A rental firm hires out trucks to warehouses for a season at a time. Its customers want pallets moved and stacked at night without drivers. The firm needs a driverless pallet stacker, 300 a year, that finds its way without changes to the building. It picks up a pallet from the floor, carries it low, and sets it on the floor or on a rack beam.

Hire units are knocked by other trucks, moved often and looked after by people who do not know them. A dead truck must be easy to push aside, and wearing parts must be reachable on site.

Pallets are Euro pallets to EN 13698-1, entered from the short end: the openings run from 72.5 to 300 mm each side of the middle and are 100 mm high. The floor under the beams is kept free. The firm's charging docks press on two flat contact faces of 135 x 19 mm, centred on the truck's end at 110 and 146 mm above the floor, and give 29.2 V at 100 A.

| Need | Target or limit |
|---|---|
| Payload | 1,400 kg, centre 600 mm from the pallet's near end |
| Rack beam | 1,400 mm above the floor |
| Full lift, laden | 20 s at most |
| Travel, load lowered | 1.4 m/s at least |
| Duty | 8 h between charges: 15 pallets an hour, 50 m out laden, 50 m back empty |
| Length, width | 2,050 and 1,200 mm at most |
| Height for doorways, lowered | 2,100 mm at most |
| Mass, for goods lifts | 1,000 kg at most |
| Floor | 2 % slope with the load raised; dips of 10 mm |
| Hall | 5 to 35 °C, dry, dusty |
| Safety | ISO 3691-4 |
| Build cost | USD 22,000 at most |

---

**What the brief turns into**

The payload weighs 1,400 × 9.81 = 13.7 kN. A pallet on a 1,400 mm beam has its deck's underside at 1,500, so the forks must rise past that. I take 1,600, which leaves 100 mm over the beam. Lowered, they must enter a 100 mm opening; I set their top at 85. The worst case for mast and stability is the full load at full height.

**Three layout choices**

| Choice | Taken | Rejected, and why |
|---|---|---|
| Carrying the load | Legs under the forks | Counterweight: forks of 1,160 leave 890 mm for the body. A 1,000 kg truck with its mass in the middle of that resists 445 kg m; the load needs at least 1,400 × 0.6 = 840 |
| Lifting | Two-stage mast, 1,705 high when closed | Fixed mast: even for forks raised to only 1,500, with carriage rollers 600 apart, the upper one would reach about 2,175. A pair 450 apart just fits under 2,100, but takes a third more force, and leaves no height for a sensor over the rails |
| Driving | One steered drive wheel | Two fixed driven wheels: the load rollers cannot swivel, so they would scrub sideways in a turn |

**Legs and forks in one pallet opening**

The forks are 170 wide and 560 across, which leaves 20 mm to a pallet's outer blocks. Each is an open channel of 8 mm steel over a leg 100 wide; the leg's top is 2 mm below the fork's inside. Two 80 mm rollers per leg rock in a bogie and show through a window in the fork.

The load's centre lies 150 mm ahead of the bogies' pivots, so it presses the drive end down. The rollers take 1,400 × 1,040 / 1,190 = 1,224 kg of it, or 306 kg each.

At the heel each fork sees 6.87 kN × 630 mm = 4.3 kN m. With doublers inside, its section modulus is about 40,300 mm³, which gives 107 MPa. Tapered noses leave about 60 mm to the outer block at the tip, so a pallet standing askew is still entered.

**Lift: a short stroke, doubled by chains**

Two 40 mm cylinders push the inner mast up 757.5 mm, and two leaf chains double that to 1,515. With estimated masses of 148 kg for the carriage and 107 for the inner mast, they bear (2 × 1,548 + 107) × 9.81 = 31.4 kN, or 12.5 MPa on 2,513 mm². The pack is relieved at 17 MPa. Its 7.5 L/min raise the forks at 99 mm/s.

Each chain pulls 7.6 kN. The carriage rollers, 600 apart, take 13.7 × 724 / 600 / 2 = 8.3 kN each from the payload. If the bare outer rails took the payload's whole moment, they would see 13.7 kN × (720 + 2 × 104) mm / 2 / 51,800 mm³ = 123 MPa; the load's centre is 720 mm behind them, and the rods, which push with twice the load, stand 104 mm in front. S355 yields at 2.9 times that; whether the welds at the rails' feet last is a matter for the fatigue calculation below.

**A wheel that drives and steers**

| Axis | Needed | Available |
|---|---|---|
| Traction | 2 % rolling drag on 2,280 kg: 447 N × 0.115 m = 51 N m; twice that up a 2 % slope | 3.5 × 25.6 × 0.95 = 85 N m rated; 280 peak, for slopes and starts |
| Steering | 900 kg wheel turned on the spot, friction 0.8: 8.8 kN × 0.8 × 75/4 mm = 132 N m | 1.27 × 200 × 0.85 = 216 N m rated |
| Lift | 31.4 kN standing | 36 kN rated, 40 peak |

The wheel turns 95 degrees each way, with stops at 100. The unit hangs in a four-point slewing bearing. Its seat and those of the steering drive's pillars are milled in one loose plate, so nothing is machined inside the welded chassis. The bores of the plate above fix both gear meshes. The loose plate sits on two dowels 300 apart, with 0.05 mm of play. One stands in a slot that points at the other: with two round holes, some sets would need fitting by hand.

Two sprung castors stand beside the wheel, each under four packing plates of 1 mm. Their 12 mm of travel is meant for a 10 mm dip, but the drive tyre's wear uses travel up: without the plates, too little would be left after 2 mm. So one plate comes out over each castor for every millimetre of wear, and at least 11 mm of travel, less the tyre's squash under load, stay until the tyre is changed at 5 mm. With the new tyre all four go back in: without them the castors would hang 4 mm clear of the floor, and a raised load could heel further.

**Seeing hall, pallet and people**

Two 3D lidars sit on a tower, over the closed mast. Their 14 W pass through aluminium posts into an aluminium frame in free air; how warm they get in a 35 °C hall is still to be worked out. Safety scanners at opposite corners watch the floor, and a rubber switch edge runs round the body's front and sides. A depth camera, two flaps and two fork-tip sensors find the pallet.

A stop opens both contactors, closes the lowering valve and applies the brake.

**Energy and moving leads**

Eight lithium iron phosphate cells in series suit the dock's 29.2 V. At 200 Ah the battery holds 5.1 kWh and refills in about two hours. A pallet costs roughly (2,280 + 880) × 9.81 × 0.02 × 50 / 0.75 = 41 kJ of travel, and 31.4 kN × 0.7575 m / 0.58 = 41 kJ of lifting, with assumed efficiencies, so 15 an hour take 342 W. With 150 W of electronics, eight hours need 3.9 kWh.

The motor's leads arch over a cleat and hang on the steering axis. Three carriage cables run over a pulley beside one chain; a sprung slider with 45 mm of take-up keeps them tight as the chains stretch. The hoses have room for bends of 80 mm radius, against their limit of 75.

**What 300 a year asks of the shapes**

| Pieces | Material | Process |
|---|---|---|
| Chassis plates, carriage, forks | S355 | Laser-cut, some bent, welded |
| Mast rails; legs and pallet rests | S355 channel; flat bar | Sawn, welded |
| Skirt, bumper rail, tower | S235 | Laser-cut, bent or rolled where needed |
| Covers, hatch, screen face | DC01, 2 mm | Laser-cut, bent where needed |
| Castor packing plates | DC01, 1 mm | Laser-cut |
| Bearing and steering plates | S355 | Laser-cut, then milled or bored |
| Steering gears | 42CrMo4, C45 | Turned, hobbed |
| Pillars, bearing spacers | 11SMnPb30 | Turned |
| Hood | ABS, 4 mm | Vacuum-formed, 3 degrees of draft |
| Head bowl, eye bezel | PA12 | Sintered from powder |
| Head cap | ABS | Injection-moulded |
| Cleat, caps, side pads | Acetal | Laser-cut or turned |

The cost limit speaks against castings of our own: their patterns would be spread over few trucks. Plates that a laser cuts need none. Gearbox, wheel, motors, cylinders, castors, battery and power pack are bought.

**Assembly and rescue**

1. Weld chassis and outer mast in a jig; weld inner mast, carriage and tower apart; coat them.
2. Fit bogies, castors with their packing plates, bearing plate, slewing bearing, gearbox, motor and steering drive.
3. Stand the cylinders, lower in the inner mast with its carriage, and hang the chains.
4. Add hydraulics, battery, controller plate, tower, bumper, scanners, covers and hood.

The battery slides out sideways, and the motor leaves through its bay. With the charging block off and the wheel steered across, its screws are reached through a window in the skirt. Two screws on the brake release it by hand, and holes in the mast's side plates take shackles for hoisting.

**Check against the brief**

| Target | Verdict |
|---|---|
| 1,400 kg at 600 mm | Missed as yet: the cross tie's notches could crack within the truck's life (see below). Fork heels and mast feet need the same fatigue calculation; all else is to be tested |
| 1,400 mm beam | To be tested: 100 mm over it unloaded, less the sag of mast and forks under 1,400 kg |
| Euro pallet | Met: 20 mm at the outer blocks, 15 in height |
| Full lift in 20 s | Met by calculation: 1,515 / 99 = 15.3 s |
| 1.4 m/s | Met by calculation: 3,545 / 60 / 25.6 × π × 0.22 m = 1.6 m/s on a worn tyre |
| 8 h duty | To be tested: 3.9 of 5.1 kWh |
| Length, width | Met: 1,830 and 1,052 mm, with the scanner's pod |
| Height | Met: 1,900 mm |
| Mass | Met: 880 kg |
| Dock | Met: 135 x 19 strips at 110 and 146 mm |
| 2 % slope, load raised | To be tested: tipping estimated at 9 % |
| 10 mm dips | Not shown yet: 12 - 1 = 11 mm of the castors' travel stay, if a packing plate comes out for every millimetre of tyre wear; that adds a job at service. The loaded drive tyre's squash comes off this, and must be worked out |
| 5 to 35 °C, dust | To be tested |
| ISO 3691-4 | To be tested |
| USD 22,000 | Not costed, which must be done before release; laser-cut weldments, bought drives and the formed hood serve it |
| Dead truck pushed aside | To be tested: 2 % drag is 173 N empty and 447 laden, without the gears' drag; how to turn the dead steering, geared 200:1, has to be worked out |
| Wearing parts on site | Drawn for drive wheel, motor and battery; to be tried for castors, rollers and chains |
| Knocks; unchanged building | To be tested, on pod and lidars first |

Weak spots, both still open:

- The sprung castors let a raised load heel from about 0.05 g. With the forks over 300 mm, the truck is therefore held to 0.3 m/s. But a 2 % slope and a 10 mm dip under one leg (10 / 390 = 2.6 %) nearly use that up before any curve. How far the load then heels must be worked out before release; the castors may need stiffer springs.
- The cross tie's notches see an estimated 250 MPa at rated load. Their corners have a 10 mm radius, and the weld ends are dressed into them. At 120 lifts in eight hours a crack there could still drop the load, so the tie must become thicker; that costs some mass. How thick has to be worked out in a fatigue calculation, from the lifts in the truck's whole life and from how far each one swings the stress at notches and weld ends.

The model that follows still has the thinner cross tie. I won't release it until that is changed.

design.py (build123d, millimetres) builds the pieces and their assembly, and ends with product, the parts list, where each made piece names the folder of its shop programs. Its other words: bodies: what moves as one, the first standing still; joins: how the copies of a body hold; joints: a tree, each at 0 in the pose drawn; stops: copies that meet at the end of a range; couples: gears, screws, belts and cables; rolls: how it runs on the floor; springs: their two ends; cables: drawn only; order: each copy with the way it comes from, and how far; show: about six seconds of the product at work; along: threaded on before the wire is fixed; carries: the load of its use; yearly: how many are made in a year; spec: the ratings, loads, sizes and flows of such a product; drives: what moves each axis; tools: tool points with their payload; unit: two parts of one bought reducer or screw; tolerances: datums, sizes and fits that matter, by piece. Part 1 of 6:

FILE: design.py
"""Driverless pallet stacker, 1,400 kg: steered drive wheel, two-stage mast, sensor tower."""

import functools
import math

from build123d import *

# x runs across the truck, y from the bumper's nose to the fork tips, z up from the floor.

# ---- Chassis
NOSE_Y, CREASE_X, FACET, SKIRT_X = 60, 225, 24, 395  # flat nose, then a facet at 24 degrees to each side
SKIRT_T, SKIRT_R, SKIRT_TOP, DRAIN_X, DRAIN_ALONG, DRAIN_H = 6, 50, 277, 184, 27, 5
BASE_TOP, BASE_T, BASE_X, BASE_FRONT, BODY_REAR = 75, 8, 440, 32, 635
BUMPER_X, BUMPER_R, BUMPER_LOW, BUMPER_H, BUMPER_DEEP, BUMPER_GRIP, RAIL_T = 480, 80, 56, 24, 22, 8, 6
BAR_T, BAR_FRONT, BAR_TOP = 25, 300, 245
BULK_Y, BULK_T, FOOT_T = 430, 8, 20
DRIVE_TOP, DRIVE_T, BEARING_T, SEAT_DEEP, DOWEL_D, DOWEL_L, DOWEL_PLAY, DOWEL_SLOT_L = 273, 20, 20, 3, 10, 30, 0.05, 13
DECK_TOP, DECK_T, POST_X, POST_Y, POST_W = 988, 10, 215, 150, 30
WING_T, WING_REAR, SLING_D, SLING_AT = 10, 600, 36, (483, 770)  # plates between bulkhead and mast
WING_SHOULDER, WING_SWEEP, WING_TAPER, WING_TIP, WING_TIP_R = 830, 70, 20, 50, 15  # their tops taper off along the rails
LEG_X, LEG_W, LEG_H, LEG_END, CHEEK_T = 195, 100, 55, 1330, 12  # forks 560 across, for the openings of a Euro pallet to EN 13698-1
LEG_TIE_Y, LEG_TIE_W, LEG_TIE_H = 585, 60, 40
BOGIE_Y, BOGIE_PITCH, LINK_T, AXLE_D, AXLE_END = 1450, 110, 10, 20, 16
LOAD_D, LOAD_W, LOAD_GAP, LOAD_BEARING_W = 80, 70, 4, 14
CASTER_X, CASTER_D, CASTER_W, CASTER_TRAIL, CASTER_PLATE = 269, 124, 60, 35, 8
CASTER_CROWN, CASTER_TRAVEL, PLUNGER_W, CASTER_SEAT, CASTER_SPRING_D, CASTER_WIRE, CASTER_KEY_Z = 152, 12, 60, 182, 50, 6, 191
PACKINGS, PACKING_T = 4, 1  # over each castor; one comes out for every millimetre that the drive tyre wears
HOOD_LUG_T, POST_T, CLAMP_T, LEAD_IN, LOOSE_M6 = 8, 15, 4, 0.5, 7.5  # the last is for sheet that is screwed to a weldment

# ---- Drive and steering
STEER_Y, WHEEL_D, WHEEL_W, HUB_D, HUB_WEB, HUB_PILOT = 260, 230, 75, 180, 15, 50
HELICAL, BEVEL, LAY_X, PLANETARY = 3.2, 8, 63, 40
SLEW_D, SLEW_TRACK, SLEW_BORE, SLEW_H, SLEW_STEP = 320, 250, 170, 30, 5
MODULE, RING_TEETH, PINION_TEETH, GEAR_W, BACKLASH, PILOT_D = 2.5, 100, 20, 25, 0.15, 110
MOTOR_D, MOTOR_H, MOTOR_FLANGE, MOTOR_SHAFT, BRAKE_H = 150, 230, 12, 18, 52
PILLAR_D, PILLAR_H, PILLAR_SPIGOT, PILLAR_BORE, STEER_PLATE_T, PILOT_PLAY = 24, 78, 14, 10.5, 10, 0.03
REDUCER_H, REDUCER_PILOT, REDUCER_SHAFT, KEY_W, KEYWAY, PINION_HUB, PINION_H = 100, 70, 25, 8, 3.3, 42, 41  # key to DIN 6885
SERVO_SHAFT, SERVO_SHAFT_PLAY, SERVO_KEY_W, SERVO_PILOT, SERVO_PILOT_H = 14, 0.02, 5, 50, 3  # shaft and pilot of a 60 mm servo, key to DIN 6885
INPUT_D, INPUT_H, INPUT_SLIT, INPUT_SCREW_X, INPUT_SEAT = 36, 10, 1.5, -11.5, 6  # the reducer's clamping hub
ACCESS_D, ACCESS_SEAT, ACCESS_PLUG_D = 8, 44, 11  # the driver's way to the hub's screw
ENCODER_TURN, ENCODER_PILOT, ENCODER_SHAFT, ENCODER_FLAT, ENCODER_GEAR_W, ENCODER_SCREW_Z = 144, 36, 10, 1, 14, 22
STEER_RANGE, STEER_STOP, STOP_R, STOP_L, STOP_W, STOP_H, STOP_LUG_W = 95, 100, 135, 30, 20, 15, 20  # degrees in use and at the stops, then the stops' sizes

# ---- Mast
MAST_X, MAST_TOP, OUTER_TOP = 310, 1705, 1660
MAST_Y, CHANNEL_W, CHANNEL_H, CHANNEL_T, MAST_GAP, INNER_LOW = 580, 107, 36, 14, 2, 105
STROKE = 757.5  # half the forks' lift from 85 to 1,600
ROLLER_D, ROLLER_W, STUB_D, STUB_SPIGOT, STUB_COLLAR, STUB_SEAT = 77.7, 20.5, 35, 25, 2, 15
PAD_D, PAD_SOCKET, PAD_SHIM, PAD_PLAY = 22, 8, 1, 0.3  # side pads in the stubs' ends
MAST_ROLLERS, CARRIAGE_ROLLERS = (160, 760), (160, 760)  # heights
TIE_LOW, TIE_T, HEAD_T = 1435, 25, 20
FASCIA_X, FASCIA_Y, FASCIA_T, FASCIA_R, FASCIA_CREASE, FASCIA_FACET = 326, 440, 6, 48, 205, 6
TIE_FRONT, TIE_COLLAR, TIE_NOTCH_R, RIB_X, RIB_T, RIB_H, SHEAVE_BEARING = 400, 26, 10, 289, 10, 130, (25, 62, 17)
RAM_X, RAM_Y, BARREL_D, BARREL_TOP = 255, 476, 50, 1470
BORE_D, ROD_D, PISTON_LOW, PISTON_H = 40, 32, 560, 60
CHAIN_X, CHAIN_PITCH, CHAIN_H, CHAIN_W, SHEAVE_R, SHEAVE_Z, SHEAVE_W = 170, 15.875, 15, 20, 50, 1625, 36
LUG_T, LUG_GAP, SHEAVE_PIN_D, PULLEY_W, FEED_D, FEED_PITCH, FEED_GLAND, WELD_PLAY, END_PLAY = 8, 1.5, 25, 28, 6.5, 8.5, 25, 1, 0.5
GUSSET_T, GUARD_T, HANGER_T, LOWER_TIE_T = 6, 3, 6, 12
ANCHOR_RISE, HEAD_LINKS, TAIL_LINKS, BOSS_D, BOSS_H = 53, 5, 30, 52, 12
ANCHOR_END, ANCHOR_NUT_H, LOCK_NUT_H, SPLIT_PIN_D, SPLIT_PIN_IN = 125, 14.8, 8, 4, 6  # the stud's end from the clevis pin, and the cross hole from that end
WIRE_X, WIRE_Y, GUARD_W = -206, 455, 45
WIRE_ENCODER_Z, WIRE_CASE_H = 340, 88
TARGET_X, TARGET_Y, TARGET_W, TARGET_LOW, GROMMET_X, GROMMET_Z, HANGER_LOW = 206, 498, 16, 1560, 212, 1487, 1497

# ---- Carriage and forks
FORK_FACE, FORK_L, FORK_W, FORK_H, FORK_TOP, FORK_T, FORK_R = 670, 1160, 170, 60, 85, 8, 18
CARRIAGE_T, CARRIAGE_TOP, SIDE_X, SIDE_T, ANCHOR_TOP, ANCHOR_T = 25, 620, 234, 20, 320, 20
DOUBLER_T, DOUBLER_H, DOUBLER_L = 20, 30, 490
NOSE_L, NOSE_TAPER, NOSE_DROP, NOSE_RISE, TIP_T, TIP_Z, TIP_SUNK = 150, 15, 3, 12, 10, 53, 2  # taper and drop in degrees
CONDUIT_W, CONDUIT_WALL, CONDUIT_FROM, CONDUIT_END, TIP_DUCT_D, TIP_DUCT = 10, 1.5, 715, 1620, 12, (126.5, 63)  # way for a tip sensor's lead and its plug
SLIDER_T, TAKE_UP, GLAND_H, GUIDE_D, GUIDE_PLAY, GUIDE_L, GUIDE_Y, CAMERA_DUCT = 15, 45, 26, 10, 0.2, 100, 26, (88, 600)  # tensioner of the feeds: it takes up 3 % of a chain's length
FEED_SPRING_D, FEED_SPRING_WIRE, FEED_SPRING_COILS, FEED_SPRING_FREE = 13, 1, 18, 110  # the two pull 24 N as fitted, 16 to 54 N over the travel
REST_W, REST_OUT, REST_TOP = 40, 30, 300
FLAP_X, FLAP_Z, FLAP_OUT, FLAP_W, FLAP_T, FLAP_DEEP, FLAP_UP, FLAP_DOWN = 190, 330, 14, 80, 2, 12, 15, 210
FLAP_PIN_D, FLAP_LUG_T, FLAP_SENSOR_Z, FLAP_SENSOR_OUT = 8, 6, 150, 23
SPRING_DROP, SPRING_D, SPRING_WIRE, SPRING_SEAT, SPRING_COILS, SPRING_FREE = 90, 12, 1.2, 12, 14, 60
BUFFER_H, BLOCK_T, BLOCK_H = 10, 12, 80

# ---- Hood and covers
HOOD_X, HOOD_REAR, HOOD_FOOT, HOOD_TOP, HOOD_WALL, HOOD_DRAFT = 392, 250, 278, 1011, 4, 3
CROWN_H, CROWN_FRONT, CROWN_SIDE, CREASE_R, CORNER_R = 36, 34, 50, 120, 62
PANEL_DEPTH, PANEL_FOOT, PANEL_TOP, PANEL_LOW, PANEL_HIGH, PANEL_R, BROW_R = 12, 443, 990, 174, 213, 26, 30
HOOD_SCREW_X, HOOD_SCREW_Z, EYE_Z, SLIT_X, SLIT_END, SLIT_Z, SLIT_H = 130, 331, 548, 290, 378, 353, 8
HOOK_X, HOOK_T, HOOD_SLEEVE_D = 150, 10, 12
COVER_T, COVER_X, COVER_TOP, SERVICE_Y, SERVICE_Z, SERVICE_H, SERVICE_OUT = 2, 394, 1019, 345, 417, 234, 22
STOP_X, STOP_Y, POD_EYE_Y, POD_EYE_Z, EYE_D, EYE_L = 305, 390, 330, 925, 20, 20
EYE_DUCT_D, POD_BORE, INLET, INLET_Z = 16, 18, (40, 18, 3), 480  # way for a side camera's coupler; the battery's service socket
PANEL_HOLE = 22.3  # IEC 60947-5-1 cut-out for 22 mm buttons

# ---- Charging block and low scanners
CHARGE_Y, CHARGE_LOW, CHARGE_HIGH, CHARGE_T, INSULATOR_T, STRIP_T, STRIP_L, STRIP_H = 22, 86, 250, 2, 6, 5, 135, 19
STRIP_Z, STRIP_HOLES, INSULATOR_HOLES = (110, 146), (-52, -31, 50), (-45, 45)
CONTACT_D, CONTACT_L, TERMINAL_X, TERMINAL_W, TERMINAL_T, TERMINAL_L, CONE_WASHER_T = 11, 6.2, -14, 13, 3, 22, 1.2
SCANNER_W, SCANNER_H, SCANNER_CONE, SCANNER_PITCH = 76, 52, 20, 48
LOW_ALONG, LOW_OUT, LOW_Z, LOW_TURN, LOW_SPACER, SHELF_T, ROOF_Z = 158, 60, 158, 21, 5, 4, 198
SHIELD_Z, SHIELD_T, BACKING_FROM, FACET_END, LEVEL_AT = 82, 3, 95, 148, (12, 32)
POD_X, POD_Y, POD_FRONT, POD_REAR, POD_LOW, POD_TOP, POD_T, POD_SPACER, POD_REACH = 492, 548, 478, 600, 135, 259, 3, 20, 572
POD_EARTH, POD_VENT, POD_GLAND = (438, 520), (16, 241), 20

# ---- Tower, screen and head
TOWER_Y, TOWER_DEEP, TOWER_T, TOWER_FOOT_T, TOWER_TOP, TOWER_WIDE, TOWER_SLIM = 300, 80, 3, 10, 1622, 93, 47.5
TOWER_DOWEL_D, TOWER_SLOT_L = 8, 11
HATCH_LOW, HATCH_TOP, HATCH_RIM, HATCH_LAP, HATCH_T = 1050, 1420, 22, 16, 2
CAP_T, HEAD_FOOT_T, BRACE_T, NECK_Y, NECK_D, NECK_T, STRUT_T = 6, 6, 6, 324, 32, 3, 8
BRACE_X, BRACE_GAP, BUSH_D, BRACE_SLEEVE_D, BRACE_SLEEVE_L = 120, 4, 28, 16, 14
LIDAR_POST_D = 16
SCREEN_Y, SCREEN_Z, SCREEN_LEAN, SCREEN_W, SCREEN_H, SCREEN_R, SCREEN_DEEP, SCREEN_T, BACK_T = 130, 1052, 15, 328, 324, 30, 42, 2, 3
BEZEL_T, BEZEL_X, BEZEL_LOW, BEZEL_TOP, BEZEL_R, BEZEL_EDGE = 4, 136, 70, 311, 16, 3
WINDOW_W, WINDOW_H, WINDOW_V, BUTTON_PITCH, BUTTON_V, STAY_X, STAY_T = 192, 116, 208, 85, 26, 50, 4
LAMP_X, LAMP_Y, LAMP_Z, LAMP_TILT, LAMP_D, TAB_T, FRONT_LAMP_Y, FRONT_LAMP_W = 92, 280, 1558, 30, 30, 6, 230, 45
DEPTH_X, DEPTH_Z, DEPTH_W, DEPTH_H, BRACKET_T = -6, 1447, 70, 25, 3
FLOOR_Z, FLOOR_R, FLOOR_T, RING_TOP, RIM_Z, RIM_R, LIDAR_Z, LIDAR_T, LIDAR_AHEAD, HEAD_EYE_Z = 1804, 84, 4, 1819, 1846, 105, 1836, 4, 28, 1822

# ---- Electrics and hydraulics
RACK_T, RACK_LOW, RACK_TOP, LOW_SLOT, MID_SLOT, BOARD_SLOT, HIGH_SLOT = 5, 365, 950, 532, 680, 822, 850
SLOT_X, RACK_SLOT, DECK_WINDOW = 103, (176, 28, 14), (120, 62, 12)  # windows for leads: width, height, corner radius
BATTERY_X, BATTERY_Y, BATTERY_W, BATTERY_DEEP, BATTERY_H, ISOLATOR_D = 268, 305, 200, 236, 618, 56
TRAY_T, TRAY_H, TRAY_OUT, SLIDE_T, SLIDE_W, SLIDE_Y = 3, 35, 112, 6, 30, 90  # from the battery's middle
PACK_X, PACK_Y, PACK_Z, FAN_Z, FAN_W = -300, 352, 665, 740, 120
BOARD_X, BOARD_Z, BOARD_W, BOARD_H, BOARD_T, BOARD_LIFT = -100, 890, 180, 90, 1.6, 8
PLUG_ROW, BOARD_PLUGS = -36, {"supply": -72, "can out": -58, "can in": -43, "brake": -29, "valve": -4, "lamps": 9, "fan": 21, "pressure": 36, "start": 54, "status": 71}
LEAD_Y, DROP_Y, LOW_LEAD, POD_LEAD, PORT_Z = 295, 468, (128, 130), (530, 215), 140  # where leads and hoses pass
DUCT_Z, DUCT_D, SIDE_DUCT, SMALL_DUCT_D, SCREEN_DUCT_Z, SCREEN_DUCT_V, LIDAR_DUCT_Y = 465, 44, (357, 212), 24, 1160, 120, 56
HOSE_D, HOSE_R, HOSE_X, HOSE_Y, HOSE_Z = 13, 80, (-95, -40), 385, (648, 682)  # DN 6 hose to EN 857, which may bend to a radius of 75
COUPLER_D, COUPLER_L, COUPLER_X, COUPLER_Z, HOOD_COUPLER_Z = 15, 80, 250, (954, 972), 640  # plugs that part the covers' leads
MAIN_D, PHASE_D, PLUS_X, MINUS_X, PHASE_X, PHASE_PITCH, ARCH_R, TERMINAL_IN = 12, 10, 60, 154, 108, 20, 45, 35  # battery and motor leads
CLEAT_Y, CLEAT_Z, CLEAT_T, CLEAT_CAP, CLEAT_ARM, CLEAT_END, CLEAT_GUIDE_D, LOOP_GUIDE_D, LOOSE_M4 = 196, 762, 15, 15, 38, 165, 20, 11.5, 4.8  # holds them off the steered motor
EAR, EAR_T = 8, 3.5  # screw ears of the electrical units
ON_RACK = {  # x, z, width, height, depth; the rows stand 90 to 100 apart, for a plug and its lead's bend from each side
    "Traction controller": (105, 425, 150, 110, 55), "Pump controller": (-105, 425, 150, 110, 55),
    "Main contactor": (-60, 600, 70, 60, 55), "Main fuse": (50, 600, 36, 60, 40), "Charge contactor": (145, 600, 70, 60, 55),
    "Steering drive": (-150, 765, 100, 70, 40), "Converter": (-5, 765, 100, 70, 40), "Safety controller": (135, 765, 120, 70, 50),
    "Steering fuse": (-140, 600, 30, 60, 40), "Network switch": (120, 922, 130, 44, 36)}
ON_BULKHEAD = {"Vision computer": (0, 860, 200, 110, 60), "Speaker": (-150, 740, 70, 70, 35)}
UNDER_BAR = {"Junction box": (0, 585, 70, 48, 35)}  # x and y under the anchor bar
SOCKET_D, SOCKET_DEEP, COLLAR_H, PLUG_D, PLUG_L = 8, 5, 2, 10, 32  # M8 x 1 sockets and straight plugs to IEC 61076-2-104
TOP, BOTTOM, RIGHT_END, LEFT_END, FACE = (0, 1), (0, -1), (1, 0), (-1, 0), (0, 0)
SOCKETS = {  # keyed sockets of the units: which side, how far along it from its middle, how far out from the plate or up the face
    "Traction controller": {"encoder": (TOP, -65, 13), "bus": (TOP, -53, 37), "torque off": (TOP, -19, 38), "battery": (TOP, 64, 37)},
    "Pump controller": {"bus in": (TOP, -13, 24), "bus out": (TOP, 53, 37)},
    "Main contactor": {"coil": (TOP, 25, 24)},
    "Charge contactor": {"coil": (TOP, -3, 24)},
    "Steering drive": {"can": (LEFT_END, 20, 24), "key": (LEFT_END, -20, 24), "bus": (BOTTOM, 32, 24), "encoder": (BOTTOM, -26, 24)},
    "Converter": {
        "board": (TOP, -6, 27), "switch": (TOP, 8, 24), "safety": (TOP, 40, 27), "power button": (TOP, 26, 13), "computer": (TOP, 40, 13), "key": (BOTTOM, -40, 27)},
    "Safety controller": {
        "reset": (TOP, -35, 24), "height": (TOP, -21, 24), "flaps": (TOP, -7, 24), "tips": (TOP, 7, 24), "mast": (TOP, 21, 24), "left stop": (TOP, 35, 24), "right stop": (TOP, 49, 24),
        "supply": (TOP, -49, 38), "status": (TOP, -35, 38), "network": (TOP, 7, 38), "torque off": (BOTTOM, -49, 38), "low scanner": (BOTTOM, -21, 38),
        "contactor": (BOTTOM, -35, 24), "motor encoder": (BOTTOM, -21, 24), "angle encoder": (BOTTOM, -7, 24), "charge": (BOTTOM, 49, 24),
        "pod scanner": (RIGHT_END, -15, 38), "edge": (RIGHT_END, 15, 24)},
    "Network switch": {
        "safety": (BOTTOM, -41, 24), "computer": (BOTTOM, -27, 24), "camera": (BOTTOM, 1, 24),
        "supply": (LEFT_END, -12, 24), "lower lidar": (LEFT_END, 12, 24), "upper lidar": (LEFT_END, 12, 10)},
    "Vision computer": {
        "can": (BOTTOM, -62, 40), "hood camera": (BOTTOM, -36, 40), "supply": (BOTTOM, 35, 40), "network": (BOTTOM, 80, 40),
        "speaker": (LEFT_END, -15, 18), "left camera": (LEFT_END, 30, 18), "right camera": (RIGHT_END, 30, 18), "antenna": (RIGHT_END, -15, 28),
        "height": (TOP, -32, 45), "depth camera": (TOP, -16, 45), "head camera": (TOP, 16, 45), "display": (TOP, 32, 45)},
    "Speaker": {"signal": (TOP, 0, 18)},
    "Junction box": {
        "camera feed": (FACE, 21, 9), "flap feed": (FACE, 7, 9), "tip feed": (FACE, -7, 9), "camera": (RIGHT_END, -14, 20),
        "right flap": (FACE, 21, -9), "right tip": (FACE, 7, -9), "left tip": (FACE, -7, -9), "left flap": (FACE, -21, -9)}}
UNITS = {**ON_RACK, **ON_BULKHEAD, **UNDER_BAR}


def sin(degrees):
    return math.sin(math.radians(degrees))


def cos(degrees):
    return math.cos(math.radians(degrees))


def tan(degrees):
    return math.tan(math.radians(degrees))


def circle_of(count, diameter, first=0):
    return [(diameter / 2 * cos(first + 360 * k / count), diameter / 2 * sin(first + 360 * k / count)) for k in range(count)]


def grid(us, vs):
    return [(u, v) for u in us for v in vs]


def pair(value, middle=0):
    """Right, then left."""
    return middle + value, middle - value


# ---- Sizes that follow
SIDES = (1, -1)
INSIDE_X = SKIRT_X - SKIRT_T
BULK_REAR, FOOT_TOP, DRIVE_LOW = BULK_Y + BULK_T, BASE_TOP + FOOT_T, DRIVE_TOP - DRIVE_T
RAIL_LOW = BASE_TOP - BASE_T - RAIL_T
AXLE_Z, LOAD_Z, LINK_X = WHEEL_D / 2, LOAD_D / 2, LOAD_W / 2 + LOAD_GAP + END_PLAY / 2
CASTER_TOP, BEARING_TOP = DRIVE_LOW - PACKINGS * PACKING_T, DRIVE_TOP + BEARING_T
CASTER_CEILING = CASTER_TOP - CASTER_PLATE
SLEW_Z = BEARING_TOP - SEAT_DEEP
CASE_TOP = SLEW_Z + SLEW_STEP
GEAR_Z = CASE_TOP + SLEW_H
MOTOR_Z, PINION_Z, ENCODER_PINION_Z = GEAR_Z + GEAR_W, GEAR_Z + 0.5, GEAR_Z + 10
MESH = MODULE * (RING_TEETH + PINION_TEETH) / 2
PINION_AT, ENCODER_AT = (-MESH, 0), (MESH * cos(ENCODER_TURN), MESH * sin(ENCODER_TURN))
STEER_PLATE_Z = SLEW_Z + PILLAR_H
REDUCER_Z = STEER_PLATE_Z + STEER_PLATE_T
INPUT_TOP = REDUCER_H - SERVO_PILOT_H - 1
INPUT_LOW, INPUT_SCREW = INPUT_TOP - INPUT_H, [(INPUT_SCREW_X, INPUT_TOP - INPUT_H / 2)]
INNER_X, MAST_FRONT, MAST_REAR = MAST_X - CHANNEL_H - MAST_GAP, MAST_Y - CHANNEL_W / 2, MAST_Y + CHANNEL_W / 2
TIE_TOP, HEAD_LOW, SHEAVE_Y, TAIL_Y = TIE_LOW + TIE_T, MAST_TOP - HEAD_T, RAM_Y + SHEAVE_R, RAM_Y + 2 * SHEAVE_R
LUG_OUT, LUG_IN = CHAIN_X + SHEAVE_W / 2 + LUG_GAP, CHAIN_X - SHEAVE_W / 2 - LUG_GAP - LUG_T
PULLEY_X = LUG_IN - WELD_PLAY - PULLEY_W / 2
LUG_END, CLIP_X = LUG_IN - 2 * WELD_PLAY - PULLEY_W - LUG_T, LUG_OUT + LUG_T + END_PLAY
FEED_X, FEED_HOLES = [PULLEY_X + k * FEED_PITCH for k in (-1, 0, 1)], circle_of(3, FEED_D + 2.5, 210)
STUB_L = STUB_COLLAR + STUB_SEAT + 4.5
PAD_LOW = STUB_L - PAD_SOCKET + PAD_SHIM
BLOCK_Z = CARRIAGE_ROLLERS[1] + ROLLER_D / 2 + STROKE + BUFFER_H
CARRIAGE_Y, FORK_LOW, TIP_Y = FORK_FACE - CARRIAGE_T, FORK_TOP - FORK_H, FORK_FACE + FORK_L
CONDUIT_X, CONDUIT_Z = LEG_X - FORK_W / 2 + FORK_T + CONDUIT_W, FORK_TOP - FORK_T - FORK_R - CONDUIT_WALL
ANCHOR_LOW, FEED_SPRING_L = ANCHOR_TOP - ANCHOR_T, GLAND_H + TAKE_UP + 2  # at the end of its travel the gland meets the grommet
SLIDER_TOP, LET_OUT = ANCHOR_LOW - FEED_SPRING_L, GUIDE_L - FEED_SPRING_L - SLIDER_T
FLAP_SWING = math.degrees(math.asin(FLAP_OUT / math.hypot(FLAP_DEEP, FLAP_UP)) - math.atan2(FLAP_DEEP, FLAP_UP))
FLAP_PRESS = math.degrees(math.asin(FLAP_OUT / math.hypot(FLAP_DEEP, FLAP_DOWN)) - math.atan2(FLAP_DEEP, FLAP_DOWN))
SPRING_L = SPRING_SEAT + FLAP_OUT + FLAP_DEEP / cos(FLAP_SWING) + (SPRING_DROP - SPRING_D / 2) * tan(FLAP_SWING)
TOWER_LOW, TOWER_FRONT, TOWER_REAR = DECK_TOP + TOWER_FOOT_T, TOWER_Y - TOWER_DEEP / 2, TOWER_Y + TOWER_DEEP / 2
STRUT_LOW, FLOOR_TOP = TOWER_TOP + CAP_T + HEAD_FOOT_T, FLOOR_Z + FLOOR_T
TOWER_TAPER = math.degrees(math.atan2(TOWER_WIDE - TOWER_SLIM, TOWER_TOP - TOWER_LOW))
NECK_HOLE = NECK_D - 2 * NECK_T + WELD_PLAY
RACK_Y, SCREEN_SPACER = POST_Y - RACK_T, SCREEN_DEEP - BACK_T - 2 * SCREEN_T
TERMINAL_Y = CHARGE_Y - INSULATOR_T + CONTACT_L
BATTERY_LOW = DRIVE_TOP + TRAY_T + SLIDE_T
BATTERY_TOP = BATTERY_LOW + BATTERY_H
POD_WALL_X, SHELF_Z, WIRE_OUTLET = SKIRT_X + BAR_T, LOW_Z + LOW_SPACER, WIRE_ENCODER_Z + WIRE_CASE_H / 2

# ---- Hole patterns, each shared by the pieces that it joins
BUMPER_HOLES = grid(pair(130) + pair(260), [46]) + grid(pair(430), [200, 430])
CHARGE_HOLES = grid(pair(123), [117, 256])
POD_HOLES = grid([POD_FRONT - 20, POD_REAR + 20], [155, 225])
CASTER_HOLES, SLEW_HOLES, GEAR_HOLES = grid(pair(52), pair(40)), circle_of(8, 290), circle_of(6, 210, 30)
MOTOR_HOLES, BRAKE_HOLES, WHEEL_HOLES = circle_of(4, 168, 45), circle_of(3, 112, 90), circle_of(5, 76)
PILLARS = [(-170, -70), (-210, 0), (-170, 122)]
BEARING_HOLES, BEARING_DOWELS = grid(pair(135), [135]) + grid(pair(100), [-150]), grid(pair(150), [100])
REDUCER_HOLES, SERVO_HOLES, ENCODER_HOLES = grid(pair(39), pair(39)), circle_of(4, 84), circle_of(3, 48)
DUCTS, FLOOR_DUCTS = grid([*HOSE_X, PULLEY_X], [DUCT_Z]) + [SIDE_DUCT], grid(pair(175), [112])
SLOTS = grid(pair(SLOT_X), [LOW_SLOT, MID_SLOT]) + [(SLOT_X, HIGH_SLOT), (-SLOT_X, BOARD_SLOT)]
PHASES, CLEAT_HOLES, LOOP_HOLES, CLEAT_GUIDES = (-PHASE_PITCH, 0, PHASE_PITCH), (-50, 78, 139), pair(30), [(34, 168), (0, 236)]
GUIDE_HOLES, BAR_DUCTS = grid([0], pair(GUIDE_Y)), [(PULLEY_X, TAIL_Y), CAMERA_DUCT]
BLOCK_HOLES = (38, 64)
BRACE_HOLES = grid(pair(80), [TIE_FRONT + 25])
TOWER_HOLES, TOWER_DOWELS = grid(pair(110), [270, 358]), grid(pair(110), [314])
HEAD_FOOT_HOLES, HEAD_HOLES = grid(pair(29), [272]) + grid(pair(62), [335]), circle_of(4, 140, 45)
LIDAR_HOLES, DEPTH_HOLES, BRACKET_HOLES = grid(pair(38), [0]), grid(pair(22), [0]), grid(pair(20, DEPTH_X), [DEPTH_Z - 20])
SCANNER_HOLES, SCREEN_HOLES = grid(pair(SCANNER_PITCH / 2), [0]), grid(pair(106), pair(54, WINDOW_V))
COVER_REAR_HOLES, COVER_TOP_HOLES = grid([375], [330, 600, 930]), grid([197], [285, 400])
SERVICE_HOLES, POD_EYE_HOLES = grid(pair(68, SERVICE_Y), pair(95, SERVICE_Z)), grid([0], pair(16))
RACK_HOLES, BOARD_HOLES = grid(pair(POST_X), [390, 660, 925]), grid(pair(BOARD_W / 2 - 5), pair(BOARD_H / 2 - 5)) + [(0, PLUG_ROW + 16)]  # the last backs the row of plugs
PACK_HOLES, FAN_HOLES, CLAMP_HOLES = grid(pair(62), pair(22)), grid(pair(52.5), pair(52.5)), pair(60)
SLIDE_HOLES = grid(pair(80), pair(SLIDE_Y))
WIRE_HOLES = grid([0], pair(52))
TOWER_FRONT_LEADS, TOWER_SIDE_LEADS = [(0, LAMP_Z + 38), (DEPTH_X, DEPTH_Z + DEPTH_H / 2)], (LAMP_Z - 7, TIE_LOW + 15)
SPOT_LOCK, FRONT_LOCK = 11, (5, 10)  # the screws that fix each lamp's aim, from its pivot
CLAMP_RISE, CLAMP_REACH, ANTENNA_Y, DEPTH_AHEAD = 28, 35, 402, 19


# ---------------------------------------------------------------- sketches and features

def rounded(points):
    """A face through corners (u, v) or (u, v, radius)."""
    corners, stops, edges = [Vector(p[0], p[1]) for p in points], [], []
    for k, corner in enumerate(corners):
        radius = points[k][2] if len(points[k]) > 2 else 0
        if not radius:
            stops.append((corner, None, corner))
            continue
        back, on = (corners[k - 1] - corner).normalized(), (corners[(k + 1) % len(corners)] - corner).normalized()
        half = back.get_angle(on) / 2
        reach = radius / tan(half)
        stops.append((corner + back * reach, corner + (back + on).normalized() * (radius / sin(half) - radius), corner + on * reach))
    for (start, middle, end), following in zip(stops, stops[1:] + stops[:1]):
        if middle is not None:
            edges.append(Edge.make_three_point_arc(start, middle, end))
        if (following[0] - end).length > 1e-6:
            edges.append(Edge.make_line(end, following[0]))
    face = Face(Wire(edges))
    return face if face.normal_at().Z > 0 else -face


def both(half):
    """The right half's corners, then their mirror images."""
    return half + [(-p[0], *p[1:]) for p in half[::-1]]


def oblong(u0, u1, v0, v1, radius=0):
    return rounded([(u0, v0, radius), (u1, v0, radius), (u1, v1, radius), (u0, v1, radius)])


def opening(width, height, radius, grown=0):
    return oblong(-width / 2 - grown, width / 2 + grown, -height / 2 - grown, height / 2 + grown, radius + grown)


def folded(line, thickness, radius):
    """The section of a bent sheet about its middle line, with this inside radius."""
    points, flanks = [Vector(*p) for p in line], []
    ways = [(b - a).normalized() for a, b in zip(points, points[1:])]
    for side in SIDES:
        flank = []
        for point, before, after in zip(points, ways[:1] + ways, ways + ways[-1:]):
            turn, across = before.cross(after).Z, Vector(0, 0, 1).cross(before + after)
            spot = point + across * (side * thickness / 2 / (1 + before.dot(after)))
            flank.append((spot.X, spot.Y, 0 if abs(turn) < 1e-6 else radius + thickness * (turn * side < 0)))
        flanks += flank[::side]
    return rounded(flanks)


def gear_outline(teeth, cut):
    """Involute spur teeth, 20 degrees, with the first tooth on +x; the tip circle before they are cut."""
    pitch = MODULE * teeth / 2
    base, tip, root = pitch * cos(20), pitch + MODULE, pitch - 1.25 * MODULE
    if not cut:
        return Face(Wire.make_circle(tip))
    involute = lambda r: math.degrees(math.tan(a := math.acos(min(base / r, 1))) - a)
    half = lambda r: math.degrees((math.pi * MODULE / 2 - BACKLASH) / 2 / pitch) + involute(pitch) - involute(r)
    start, edges = max(base, root), []
    for k in range(teeth):
        at = lambda r, side, tooth=k: Vector(r * cos(a := 360 * tooth / teeth + side * half(r)), r * sin(a))
        for side in SIDES:
            edges.append(Edge.make_three_point_arc(at(start, side), at((start + tip) / 2, side), at(tip, side)))
            if root < base:
                edges.append(Edge.make_line(at(root, side), at(start, side)))
        edges += [Edge.make_three_point_arc(at(tip, -1), at(tip, 0), at(tip, 1)), Edge.make_line(at(root, 1), at(root, -1, k + 1))]
    face = Face(Wire(edges))
    return face if face.normal_at().Z > 0 else -face


def rod(diameter, start, end, points=((0, 0),), plane=Plane.XY, mode=Mode.ADD):
    """Round features at points of a plane, from start to end along its normal."""
    with Locations(*[plane.location * Pos(u, v, (start + end) / 2) for u, v in points]):
        Cylinder(diameter / 2, abs(end - start), mode=mode)


def holes(diameter, points=((0, 0),), start=-1, end=30, plane=Plane.XY):
    rod(diameter, start, end, points, plane, Mode.SUBTRACT)


def seats(diameter, depth, points=((0, 0),)):
    """Reamed holes through a plate, with a lead-in at both ends."""
    holes(diameter, points, end=depth)
    for z, low, high in ((LEAD_IN / 2, LEAD_IN, 0), (depth - LEAD_IN / 2, 0, LEAD_IN)):
        with Locations(*[(u, v, z) for u, v in points]):
            Cone(diameter / 2 + low, diameter / 2 + high, LEAD_IN, mode=Mode.SUBTRACT)


def slots(width, length, points, plane=Plane.XY):
    """Slots along the plane's second axis, for what is set on assembly."""
    for u, v in points:
        window(plane * Pos(u, v) * oblong(-width / 2, width / 2, -length / 2, length / 2, width / 2), 6)


def block(x0, x1, y0, y1, z0, z1, radius=0, mode=Mode.ADD):
    extrude(Pos(0, 0, z0) * oblong(x0, x1, y0, y1, radius), z1 - z0, mode=mode)


def window(face, reach=30):
    extrude(face, reach, both=True, mode=Mode.SUBTRACT)


def spin(profile, arc=360, mode=Mode.ADD):
    """Revolves corners (radius, z) about z."""
    revolve(Plane.XZ * rounded(profile), Axis.Z, arc, mode=mode)


def ring_profile(inner, outer, low, high, edge=0.5):
    """A ring's section between two diameters, with all its edges chamfered."""
    a, b = inner / 2, outer / 2
    return [(a + edge, low), (b - edge, low), (b, low + edge), (b, high - edge), (b - edge, high), (a + edge, high), (a, high - edge), (a, low + edge)]


def hexagon(across, low, high, mode=Mode.ADD):
    extrude(Pos(0, 0, low) * rounded(circle_of(6, across / cos(30))), high - low, mode=mode)


def creases(part):
    """Edges where two faces meet at a blunt angle."""
    owners = {}
    for face in part.faces():
        for edge in face.edges():
            owners.setdefault(edge, []).append(face)
    return [edge for edge, faces in owners.items() if 20 < faces[0].normal_at(edge @ 0.5).get_angle(faces[-1].normal_at(edge @ 0.5)) < 70]


def shifted(points, by):
    return [(u + by[0], v + by[1]) for u, v in points]


def nose(inset, rear):
    """The right half of the skirt's plan, this far inside its outer face."""
    crease, radius, side = CREASE_X - inset * tan(FACET / 2), SKIRT_R + SKIRT_T - inset, SKIRT_X - inset
    return [(crease, NOSE_Y + inset, radius), (side, NOSE_Y + inset + (side - crease) * tan(FACET), radius), (side, rear)]


def fascia_line(inset, rear):
    """The right half of the fascia's plan, this far inside its outer face."""
    crease, radius, side = FASCIA_CREASE - inset * tan(FASCIA_FACET / 2), FASCIA_R + FASCIA_T - inset, FASCIA_X - inset
    return [(crease, FASCIA_Y + inset, radius), (side, FASCIA_Y + inset + (side - crease) * tan(FASCIA_FACET), radius), (side, *rear)]


def bumper_line(inset, rear=BODY_REAR):
    return [(BUMPER_X - inset, inset, BUMPER_R - inset), (BUMPER_X - inset, rear)]


def cover_line(inset):
    """A side cover's section from its foot to its flange on the deck, this far inside its outer face."""
    return [(COVER_X - inset, HOOD_FOOT), (COVER_X - inset, 992 - inset / 2), (350 - inset / 4, COVER_TOP - inset), (240 + inset / 2, COVER_TOP - inset),
            (211 + inset / 2, DECK_TOP + COVER_T - inset), (185, DECK_TOP + COVER_T - inset)]


def tower_half(z):
    return TOWER_WIDE + (TOWER_SLIM - TOWER_WIDE) * (z - TOWER_LOW) / (TOWER_TOP - TOWER_LOW)


def hatch_holes():
    return [(side * (tower_half(z) - HATCH_RIM + HATCH_LAP / 2), z) for z in (HATCH_LOW + 15, (HATCH_LOW + HATCH_TOP) / 2, HATCH_TOP - 15) for side in SIDES]


def socket_plane(unit, name):
    """The mouth of a socket in its unit's own frame, looking out."""
    _, _, width, height, depth = UNITS[unit]
    (du, dv), along, out = SOCKETS[unit][name]
    if (du, dv) == FACE:
        return Plane((along, out, depth))
    return Plane((du * width / 2 if du else along, dv * height / 2 if dv else along, out), x_dir=(0, 0, 1), z_dir=(du, dv, 0))


def unit_holes(units):
    return [(x + u, z) for x, z, width, _, _ in units.values() for u in pair(width / 2 + EAR)]


# Frames: flat plates are sketched on XY and stood up by these.
def upright(y):
    """Sketch (x, z); the plate's thickness runs from y toward the nose."""
    return Pos(0, y, 0) * Plane.XZ.location


def lengthwise(x):
    """Sketch (y, z); the plate's thickness runs from x to the right."""
    return Pos(x, 0, 0) * Plane.YZ.location


LEFT_FACET = Plane((-CREASE_X, NOSE_Y, 0), x_dir=(-cos(FACET), sin(FACET), 0), z_dir=(0, 0, 1))  # x along the facet, y out of it
LOW_SCANNER = Pos(LOW_ALONG, LOW_OUT) * Rot(0, 0, -LOW_TURN)
*LOW_SCANNER_HOLES, LEVEL_HOLE = [tuple((LOW_SCANNER * Pos(u, v)).position)[:2] for u, v in [*SCANNER_HOLES, LEVEL_AT]]
SCREEN = Plane((0, SCREEN_Y, SCREEN_Z), x_dir=(1, 0, 0), z_dir=(0, -cos(SCREEN_LEAN), sin(SCREEN_LEAN)))
SPOT_LOCK_AT = (LAMP_X + SPOT_LOCK * sin(LAMP_TILT), LAMP_Z - SPOT_LOCK * cos(LAMP_TILT))
FRONT_LOCK_AT = tuple((Pos(0, FRONT_LAMP_Y) * Rot(-LAMP_TILT, 0, 0) * Pos(0, *FRONT_LOCK)).position)[1:]
LID_RISE, LID_RUN = SKIRT_TOP - CHARGE_HIGH - 2, NOSE_Y - CHARGE_Y - CHARGE_T
LID = Plane((0, CHARGE_Y + CHARGE_T, CHARGE_HIGH), x_dir=(1, 0, 0), z_dir=(0, -LID_RISE, LID_RUN))


def slit_plane(side):
    """A facet of the hood, with its origin at the slit's inner end."""
    return Plane((side * SLIT_X, NOSE_Y + (SLIT_X - CREASE_X) * tan(FACET), SLIT_Z), x_dir=(cos(FACET), side * sin(FACET), 0), z_dir=(side * sin(FACET), -cos(FACET), 0))


# ---------------------------------------------------------------- chassis

def make_base_plate():
    with BuildPart() as part:
        extrude(rounded(both([(BASE_X, BASE_FRONT, 45), (BASE_X, BODY_REAR)] + nose(15, BODY_REAR)[::-1])), BASE_T)
        holes(6.6, BUMPER_HOLES)
    return part.part


def make_skirt():
    with BuildPart() as part:
        line = [p[:2] for p in both(nose(SKIRT_T / 2, BULK_REAR)[::-1])]
        extrude(Pos(0, 0, BASE_TOP) * folded(line, SKIRT_T, SKIRT_R), SKIRT_TOP - BASE_TOP)
        front = Plane.XZ.offset(-NOSE_Y)
        window(front * oblong(-150, 150, BASE_TOP - 10, CHARGE_LOW, 4), 10)
        window(front * oblong(-85, 85, BASE_TOP, 200, 10), 10)  # way for the charging leads, and to the wheel's screws when it is steered across
        x, y = CREASE_X + DRAIN_ALONG * cos(FACET), NOSE_Y + DRAIN_ALONG * sin(FACET)
        slit = [(DRAIN_X, NOSE_Y - 10), *[(x + out * sin(FACET), y - out * cos(FACET)) for out in (10, -20)], (DRAIN_X, NOSE_Y + 20)]
        for side in SIDES:  # a drain slit round each crease
            extrude(Pos(0, 0, BASE_TOP) * rounded([(side * u, v) for u, v in slit]), DRAIN_H, mode=Mode.SUBTRACT)
        holes(6, CHARGE_HOLES, -10, 1, front)
        holes(14, [LOW_LEAD], -1, 10, Plane(LEFT_FACET.location * Plane.XZ.location))  # scanner's lead
    return part.part


def make_side_bar():
    with BuildPart() as part:
        extrude(rounded([(BAR_FRONT, BASE_TOP), (BODY_REAR, BASE_TOP), (BODY_REAR, BAR_TOP, 6), (BAR_FRONT, BAR_TOP, 6)]), BAR_T)
        holes(6, POD_HOLES)  # the pod fits either side
        holes(POD_GLAND, [POD_LEAD])  # M20 x 1.5 for a cable gland
    return part.part


def make_foot_plate():
    with BuildPart() as part:
        extrude(oblong(-SKIRT_X, SKIRT_X, BULK_REAR, BODY_REAR), FOOT_T)
        holes(20.5, grid(pair(RAM_X), [RAM_Y]))
        for x in pair(TIP_DUCT[0]):  # the tip sensors' leads come down through it
            window(oblong(x - 10, x + 10, BODY_REAR - 15, BODY_REAR + 15, 10))
    return part.part


def make_bulkhead():
    with BuildPart() as part:
        _, eave, *roof, _ = cover_line(COVER_T + 1)
        extrude(rounded(both([(INSIDE_X, BASE_TOP), (INSIDE_X, eave[1]), *roof])), BULK_T)
        holes(6, both(COVER_REAR_HOLES))
        holes(8, shifted(PACK_HOLES, (PACK_X, PACK_Z)) + [(BATTERY_X + u, BATTERY_TOP + CLAMP_RISE) for u in CLAMP_HOLES])
        holes(4, unit_holes(ON_BULKHEAD) + shifted(FAN_HOLES, (0, FAN_Z)) + shifted(WIRE_HOLES, (WIRE_X, WIRE_ENCODER_Z)))
        holes(DUCT_D, DUCTS)  # grommets for hoses and leads
        for rise in range(-40, 41, 16):  # fan grille
            window(Pos(0, FAN_Z + rise) * oblong(-42, 42, -4, 4, 4))
    return part.part


def make_drive_plate():  # welded to the bulkhead from below
    with BuildPart() as part:
        extrude(rounded(both(nose(SKIRT_T, BULK_Y))), DRIVE_T)
        for x in {x for x, _ in CHARGE_HOLES}:  # room for the screws' tips
            window(oblong(x - 12, x + 12, NOSE_Y, NOSE_Y + SKIRT_T + 6, 4))
        holes(SLEW_TRACK - 4, [(0, STEER_Y)])
        holes(DUCT_D, FLOOR_DUCTS)  # leads to the charging strips, bumper and low scanner
        holes(12, shifted(BEARING_HOLES, (0, STEER_Y)) + [p for x in pair(CASTER_X) for p in shifted(CASTER_HOLES, (x, STEER_Y))])
        seats(DOWEL_D, DRIVE_T, shifted(BEARING_DOWELS, (0, STEER_Y)))
        holes(5, shifted(SLIDE_HOLES, (BATTERY_X, BATTERY_Y)))
    return part.part

def make_bearing_plate(seated=True):
    """Carries the whole drive, and is finished on its own: no weld draws its seats. It passes between the posts, and is dowelled and screwed to the drive plate.
    The left dowel stands in a slot that points at the right one, and only sets the heading. Its origin is on the steering axis."""
    with BuildPart() as part:
        right, rear, front, left = SLEW_D / 2 + 3, BULK_Y - STEER_Y - 5, -SLEW_D / 2 - 8, PILLARS[1][0] - 17
        extrude(rounded([(right, rear, 10), (-190, rear, 10), (left, 20, 20), (left, -20, 20), (-185, -88, 20), (-118, front, 20), (118, front, 20), (right, -95, 20)]), BEARING_T)
        holes(SLEW_TRACK - 4)
        holes(10, SLEW_HOLES + PILLARS)
        holes(13.5, BEARING_HOLES)
        seats(DOWEL_D + DOWEL_PLAY, BEARING_T, BEARING_DOWELS[:1])
        with BuildSketch():
            with Locations(BEARING_DOWELS[1]):
                SlotOverall(DOWEL_SLOT_L, DOWEL_D + DOWEL_PLAY)
        extrude(amount=BEARING_T, mode=Mode.SUBTRACT)
        chamfer(part.edges(Select.LAST).group_by(Axis.Z)[0], LEAD_IN)
        if seated:  # milled in one set-up: flat seats that centre the slewing bearing and the pillars
            holes(SLEW_D, start=BEARING_T - SEAT_DEEP)
            holes(PILLAR_D, PILLARS, BEARING_T - SEAT_DEEP)
    return part.part


def make_steering_stop():
    """Its origin is the middle of the face that the gear case's lug meets."""
    with BuildPart() as part:
        block(-STOP_W / 2, STOP_W / 2, 0, STOP_L, -STOP_H / 2, STOP_H / 2)
    return part.part


def make_deck():
    with BuildPart() as part:
        half = POST_X + POST_W / 2
        extrude(oblong(-half, half, POST_Y, BULK_Y), DECK_T)
        window(Pos(0, TOWER_Y) * opening(*DECK_WINDOW))
        holes(10, TOWER_HOLES)
        seats(TOWER_DOWEL_D, DECK_T, TOWER_DOWELS)
        holes(6, both(COVER_TOP_HOLES))
        holes(PANEL_HOLE, [(0, ANTENNA_Y)])
    return part.part


def make_post():
    with BuildPart() as part:
        block(-POST_W / 2, POST_W / 2, -POST_T / 2, POST_T / 2, 0, DECK_TOP - DECK_T - DRIVE_TOP)
        holes(6, [(0, z - DRIVE_TOP) for x, z in RACK_HOLES if x > 0], -POST_T, POST_T, Plane.XZ)
    return part.part


def make_mast_wing():
    """Its top sweeps up across the rail's stretched front corner, and ends on the middle of the rail's web."""
    tip = WING_REAR - WING_TIP
    knee = tip - (DECK_TOP - WING_SHOULDER) * tan(WING_TAPER)
    with BuildPart() as part:
        extrude(rounded([(BULK_REAR, FOOT_TOP), (WING_REAR, FOOT_TOP), (WING_REAR, DECK_TOP, WING_TIP_R), (tip, DECK_TOP, WING_TIP_R),
                         (knee, WING_SHOULDER, WING_SWEEP), (BULK_REAR, WING_SHOULDER)]), WING_T)
        holes(SLING_D, [SLING_AT])  # takes a shackle, to hoist the drive end for work on wheel and castors
    return part.part


def make_hood_lug():
    with BuildPart() as part:
        extrude(rounded(both([(20, DRIVE_TOP), (20, HOOD_SCREW_Z + 18, 8)])), HOOD_LUG_T)
        holes(8, [(0, HOOD_SCREW_Z)])
    return part.part


def make_battery_tray():
    """Open toward the right side, where the battery slides out over the skirt."""
    with BuildPart() as part:
        half, end, root = BATTERY_DEEP / 2 + 4.5, -(BATTERY_W + TRAY_T) / 2, 10 - BATTERY_W / 2
        extrude(Plane.YZ.offset(root) * folded(both([(half, TRAY_H), (half, TRAY_T / 2)]), TRAY_T, 3), TRAY_OUT - root)
        extrude(Plane.XZ * folded([(end, TRAY_H), (end, TRAY_T / 2), (root, TRAY_T / 2)], TRAY_T, 3), half - 12, both=True)
        holes(5.5, SLIDE_HOLES)
    return part.part


def make_slide_strip():
    with BuildPart() as part:
        extrude(oblong(5 - BATTERY_W / 2, TRAY_OUT, -SLIDE_W / 2, SLIDE_W / 2, 3), SLIDE_T)
        with Locations(*[(x, 0, SLIDE_T) for x, y in SLIDE_HOLES if y > 0]):
            CounterSinkHole(2.75, 6.1, counter_sink_angle=90)  # the heads lie 0.5 deep
    return part.part


def make_battery_clamp():
    with BuildPart() as part:
        middle = CLAMP_T / 2
        extrude(Plane.YZ * folded([(-middle, CLAMP_RISE + 16), (-middle, middle), (-CLAMP_REACH - 16, middle)], CLAMP_T, CLAMP_T), 80, both=True)
        slots(9, 15, grid(CLAMP_HOLES, [-CLAMP_REACH]))
        slots(9, 15, grid(CLAMP_HOLES, [CLAMP_RISE]), Plane.XZ)
    return part.part


def make_leg():
    with BuildPart() as part:
        block(-LEG_W / 2, LEG_W / 2, 0, LEG_END - BULK_Y, -LEG_H / 2, LEG_H / 2)
    return part.part


def leg_tie(length):  # carries the legs' thrust out to the rails
    with BuildPart() as part:
        block(0, length, -LEG_TIE_W / 2, LEG_TIE_W / 2, -LEG_TIE_H / 2, LEG_TIE_H / 2)
    return part.part


def make_leg_tie():
    return leg_tie(2 * LEG_X - LEG_W)


def make_leg_haunch():
    return leg_tie(MAST_X + WING_T - LEG_X - LEG_W / 2)


def make_leg_cheek():
    with BuildPart() as part:
        low = BASE_TOP - LEG_H
        extrude(rounded([(LEG_END - 150, low, 6), (BOGIE_Y + 110, low, 20), (BOGIE_Y + 110, BASE_TOP, 20), (LEG_END - 150, BASE_TOP, 6)]), CHEEK_T)
        seats(AXLE_D, CHEEK_T, [(BOGIE_Y, LOAD_Z)])
        holes(6, [(BOGIE_Y, CHEEK_T / 2)], -BASE_TOP, -LOAD_Z, Plane.XZ)
    return part.part


def make_bogie_link():
    with BuildPart() as part:
        extrude(oblong(-BOGIE_PITCH / 2 - 21, BOGIE_PITCH / 2 + 21, -21, 21, 21), LINK_T)
        seats(AXLE_D + 0.05, LINK_T)
        seats(AXLE_END, LINK_T, grid(pair(BOGIE_PITCH / 2), [0]))
    return part.part


def make_load_axle():
    with BuildPart() as part:
        end, seat, length = AXLE_END / 2 + 0.025, AXLE_D / 2 - 0.01, LINK_X + LINK_T  # ends press into the links; the 6204 bearings' standing rings slide on
        half = [(0, length), (end - 0.5, length), (end, length - 1), (end, LINK_X), (seat - 0.5, LINK_X), (seat, LINK_X - 1)]
        spin(half + [(r, -z) for r, z in half[::-1]])
    return part.part


def make_bogie_pivot():
    with BuildPart() as part:
        radius, length = AXLE_D / 2 - 0.015, LEG_W / 2 + CHEEK_T
        spin([(0, -length), (radius - 1, -length), (radius, 1 - length), (radius, length - 1), (radius - 1, length), (0, length)])
    return part.part


def make_bumper_rail():
    with BuildPart() as part:
        extrude(rounded(both(bumper_line(BUMPER_DEEP) + [(405, BODY_REAR), (405, 62, 30)])), RAIL_T)
        holes(6, BUMPER_HOLES)
    return part.part


def make_safety_edge():
    with BuildPart() as part:
        extrude(rounded(both(bumper_line(0))), BUMPER_H)
        fillet([e for e in part.edges().filter_by(Plane.XY) if e.center().Y < BODY_REAR - 1], 9)
        window(rounded(both(bumper_line(BUMPER_DEEP + BUMPER_GRIP, BODY_REAR + 1))))
        extrude(Pos(0, 0, RAIL_LOW - BUMPER_LOW) * rounded(both(bumper_line(BUMPER_DEEP, BODY_REAR + 1))), RAIL_T, mode=Mode.SUBTRACT)
    return part.part


# ---------------------------------------------------------------- passive wheels

def make_load_roller():
    with BuildPart() as part:
        spin([(20, -LOAD_W / 2), (LOAD_D / 2, -LOAD_W / 2, 3), (LOAD_D / 2, LOAD_W / 2, 3), (20, LOAD_W / 2)])
        for side in SIDES:
            holes(46.98, start=side * LOAD_W / 2, end=side * (LOAD_W / 2 - LOAD_BEARING_W))  # 6204 bearing seats, N7
    return part.part


def make_load_bearing(inner):
    with BuildPart() as part:
        spin(ring_profile(*((AXLE_D, 28.6) if inner else (28.7, 47)), 0, LOAD_BEARING_W, 0.3))
    return part.part


def make_bearing_spacer():
    """Stands between a load roller's inner rings, so that no side thrust crosses their balls."""
    with BuildPart() as part:
        spin(ring_profile(AXLE_D + 0.2, 27, 0, LOAD_W - 2 * LOAD_BEARING_W))
    return part.part


def make_caster_packing():
    with BuildPart() as part:
        extrude(oblong(-67, 67, -55, 55, 12), PACKING_T)
        holes(13.5, CASTER_HOLES)
    return part.part


def make_caster_mount():
    with BuildPart() as part:
        guide, low = PLUNGER_W / 2 + 0.1, CASTER_CROWN + CASTER_TRAVEL + 2
        block(-67, 67, -55, 55, CASTER_CEILING, CASTER_TOP, 12)
        block(-40, 40, -40, 40, low, CASTER_CEILING, 16)
        block(-guide, guide, -guide, guide, low, CASTER_CEILING, 8, Mode.SUBTRACT)
        block(-guide - 6, guide + 6, -8.2, 8.2, CASTER_KEY_Z, CASTER_CEILING, mode=Mode.SUBTRACT)
        holes(13.5, CASTER_HOLES, CASTER_CEILING, CASTER_TOP)
    return part.part


def make_caster_plunger():
    """Holds the swivel bearing. The spring presses its keys onto their ledges, and it gives way where the drive wheel meets a dip or wears."""
    with BuildPart() as part:
        half = PLUNGER_W / 2
        block(-half, half, -half, half, CASTER_CROWN, CASTER_CEILING - CASTER_TRAVEL, 8)
        block(-half - 5, half + 5, -8, 8, CASTER_KEY_Z, CASTER_KEY_Z + 12)
        holes(CASTER_SPRING_D + 2, start=CASTER_SEAT, end=CASTER_CEILING)
        holes(40.1, start=CASTER_CROWN, end=CASTER_SEAT - 5)
        holes(48.1, start=CASTER_CROWN + 9.95, end=CASTER_CROWN + 18.05)
    return part.part


def make_caster_fork():
    with BuildPart() as part:
        axle = CASTER_D / 2
        extrude(Plane.YZ * rounded([(-42, CASTER_CROWN), (42, CASTER_CROWN), (CASTER_TRAIL + 24, axle - 20, 16), (CASTER_TRAIL - 14, axle - 20, 12), (-42, 125)]), CASTER_W / 2 + 8, both=True)
        block(-CASTER_W / 2 - 0.5, CASTER_W / 2 + 0.5, -60, 90, 0, 136, mode=Mode.SUBTRACT)
        rod(40, CASTER_CROWN, CASTER_SEAT - 5.1)
        rod(48, CASTER_CROWN + 10, CASTER_CROWN + 18)
        rod(20, -CASTER_W / 2 - 8, CASTER_W / 2 + 8, [(CASTER_TRAIL, axle)], Plane.YZ)
    return part.part
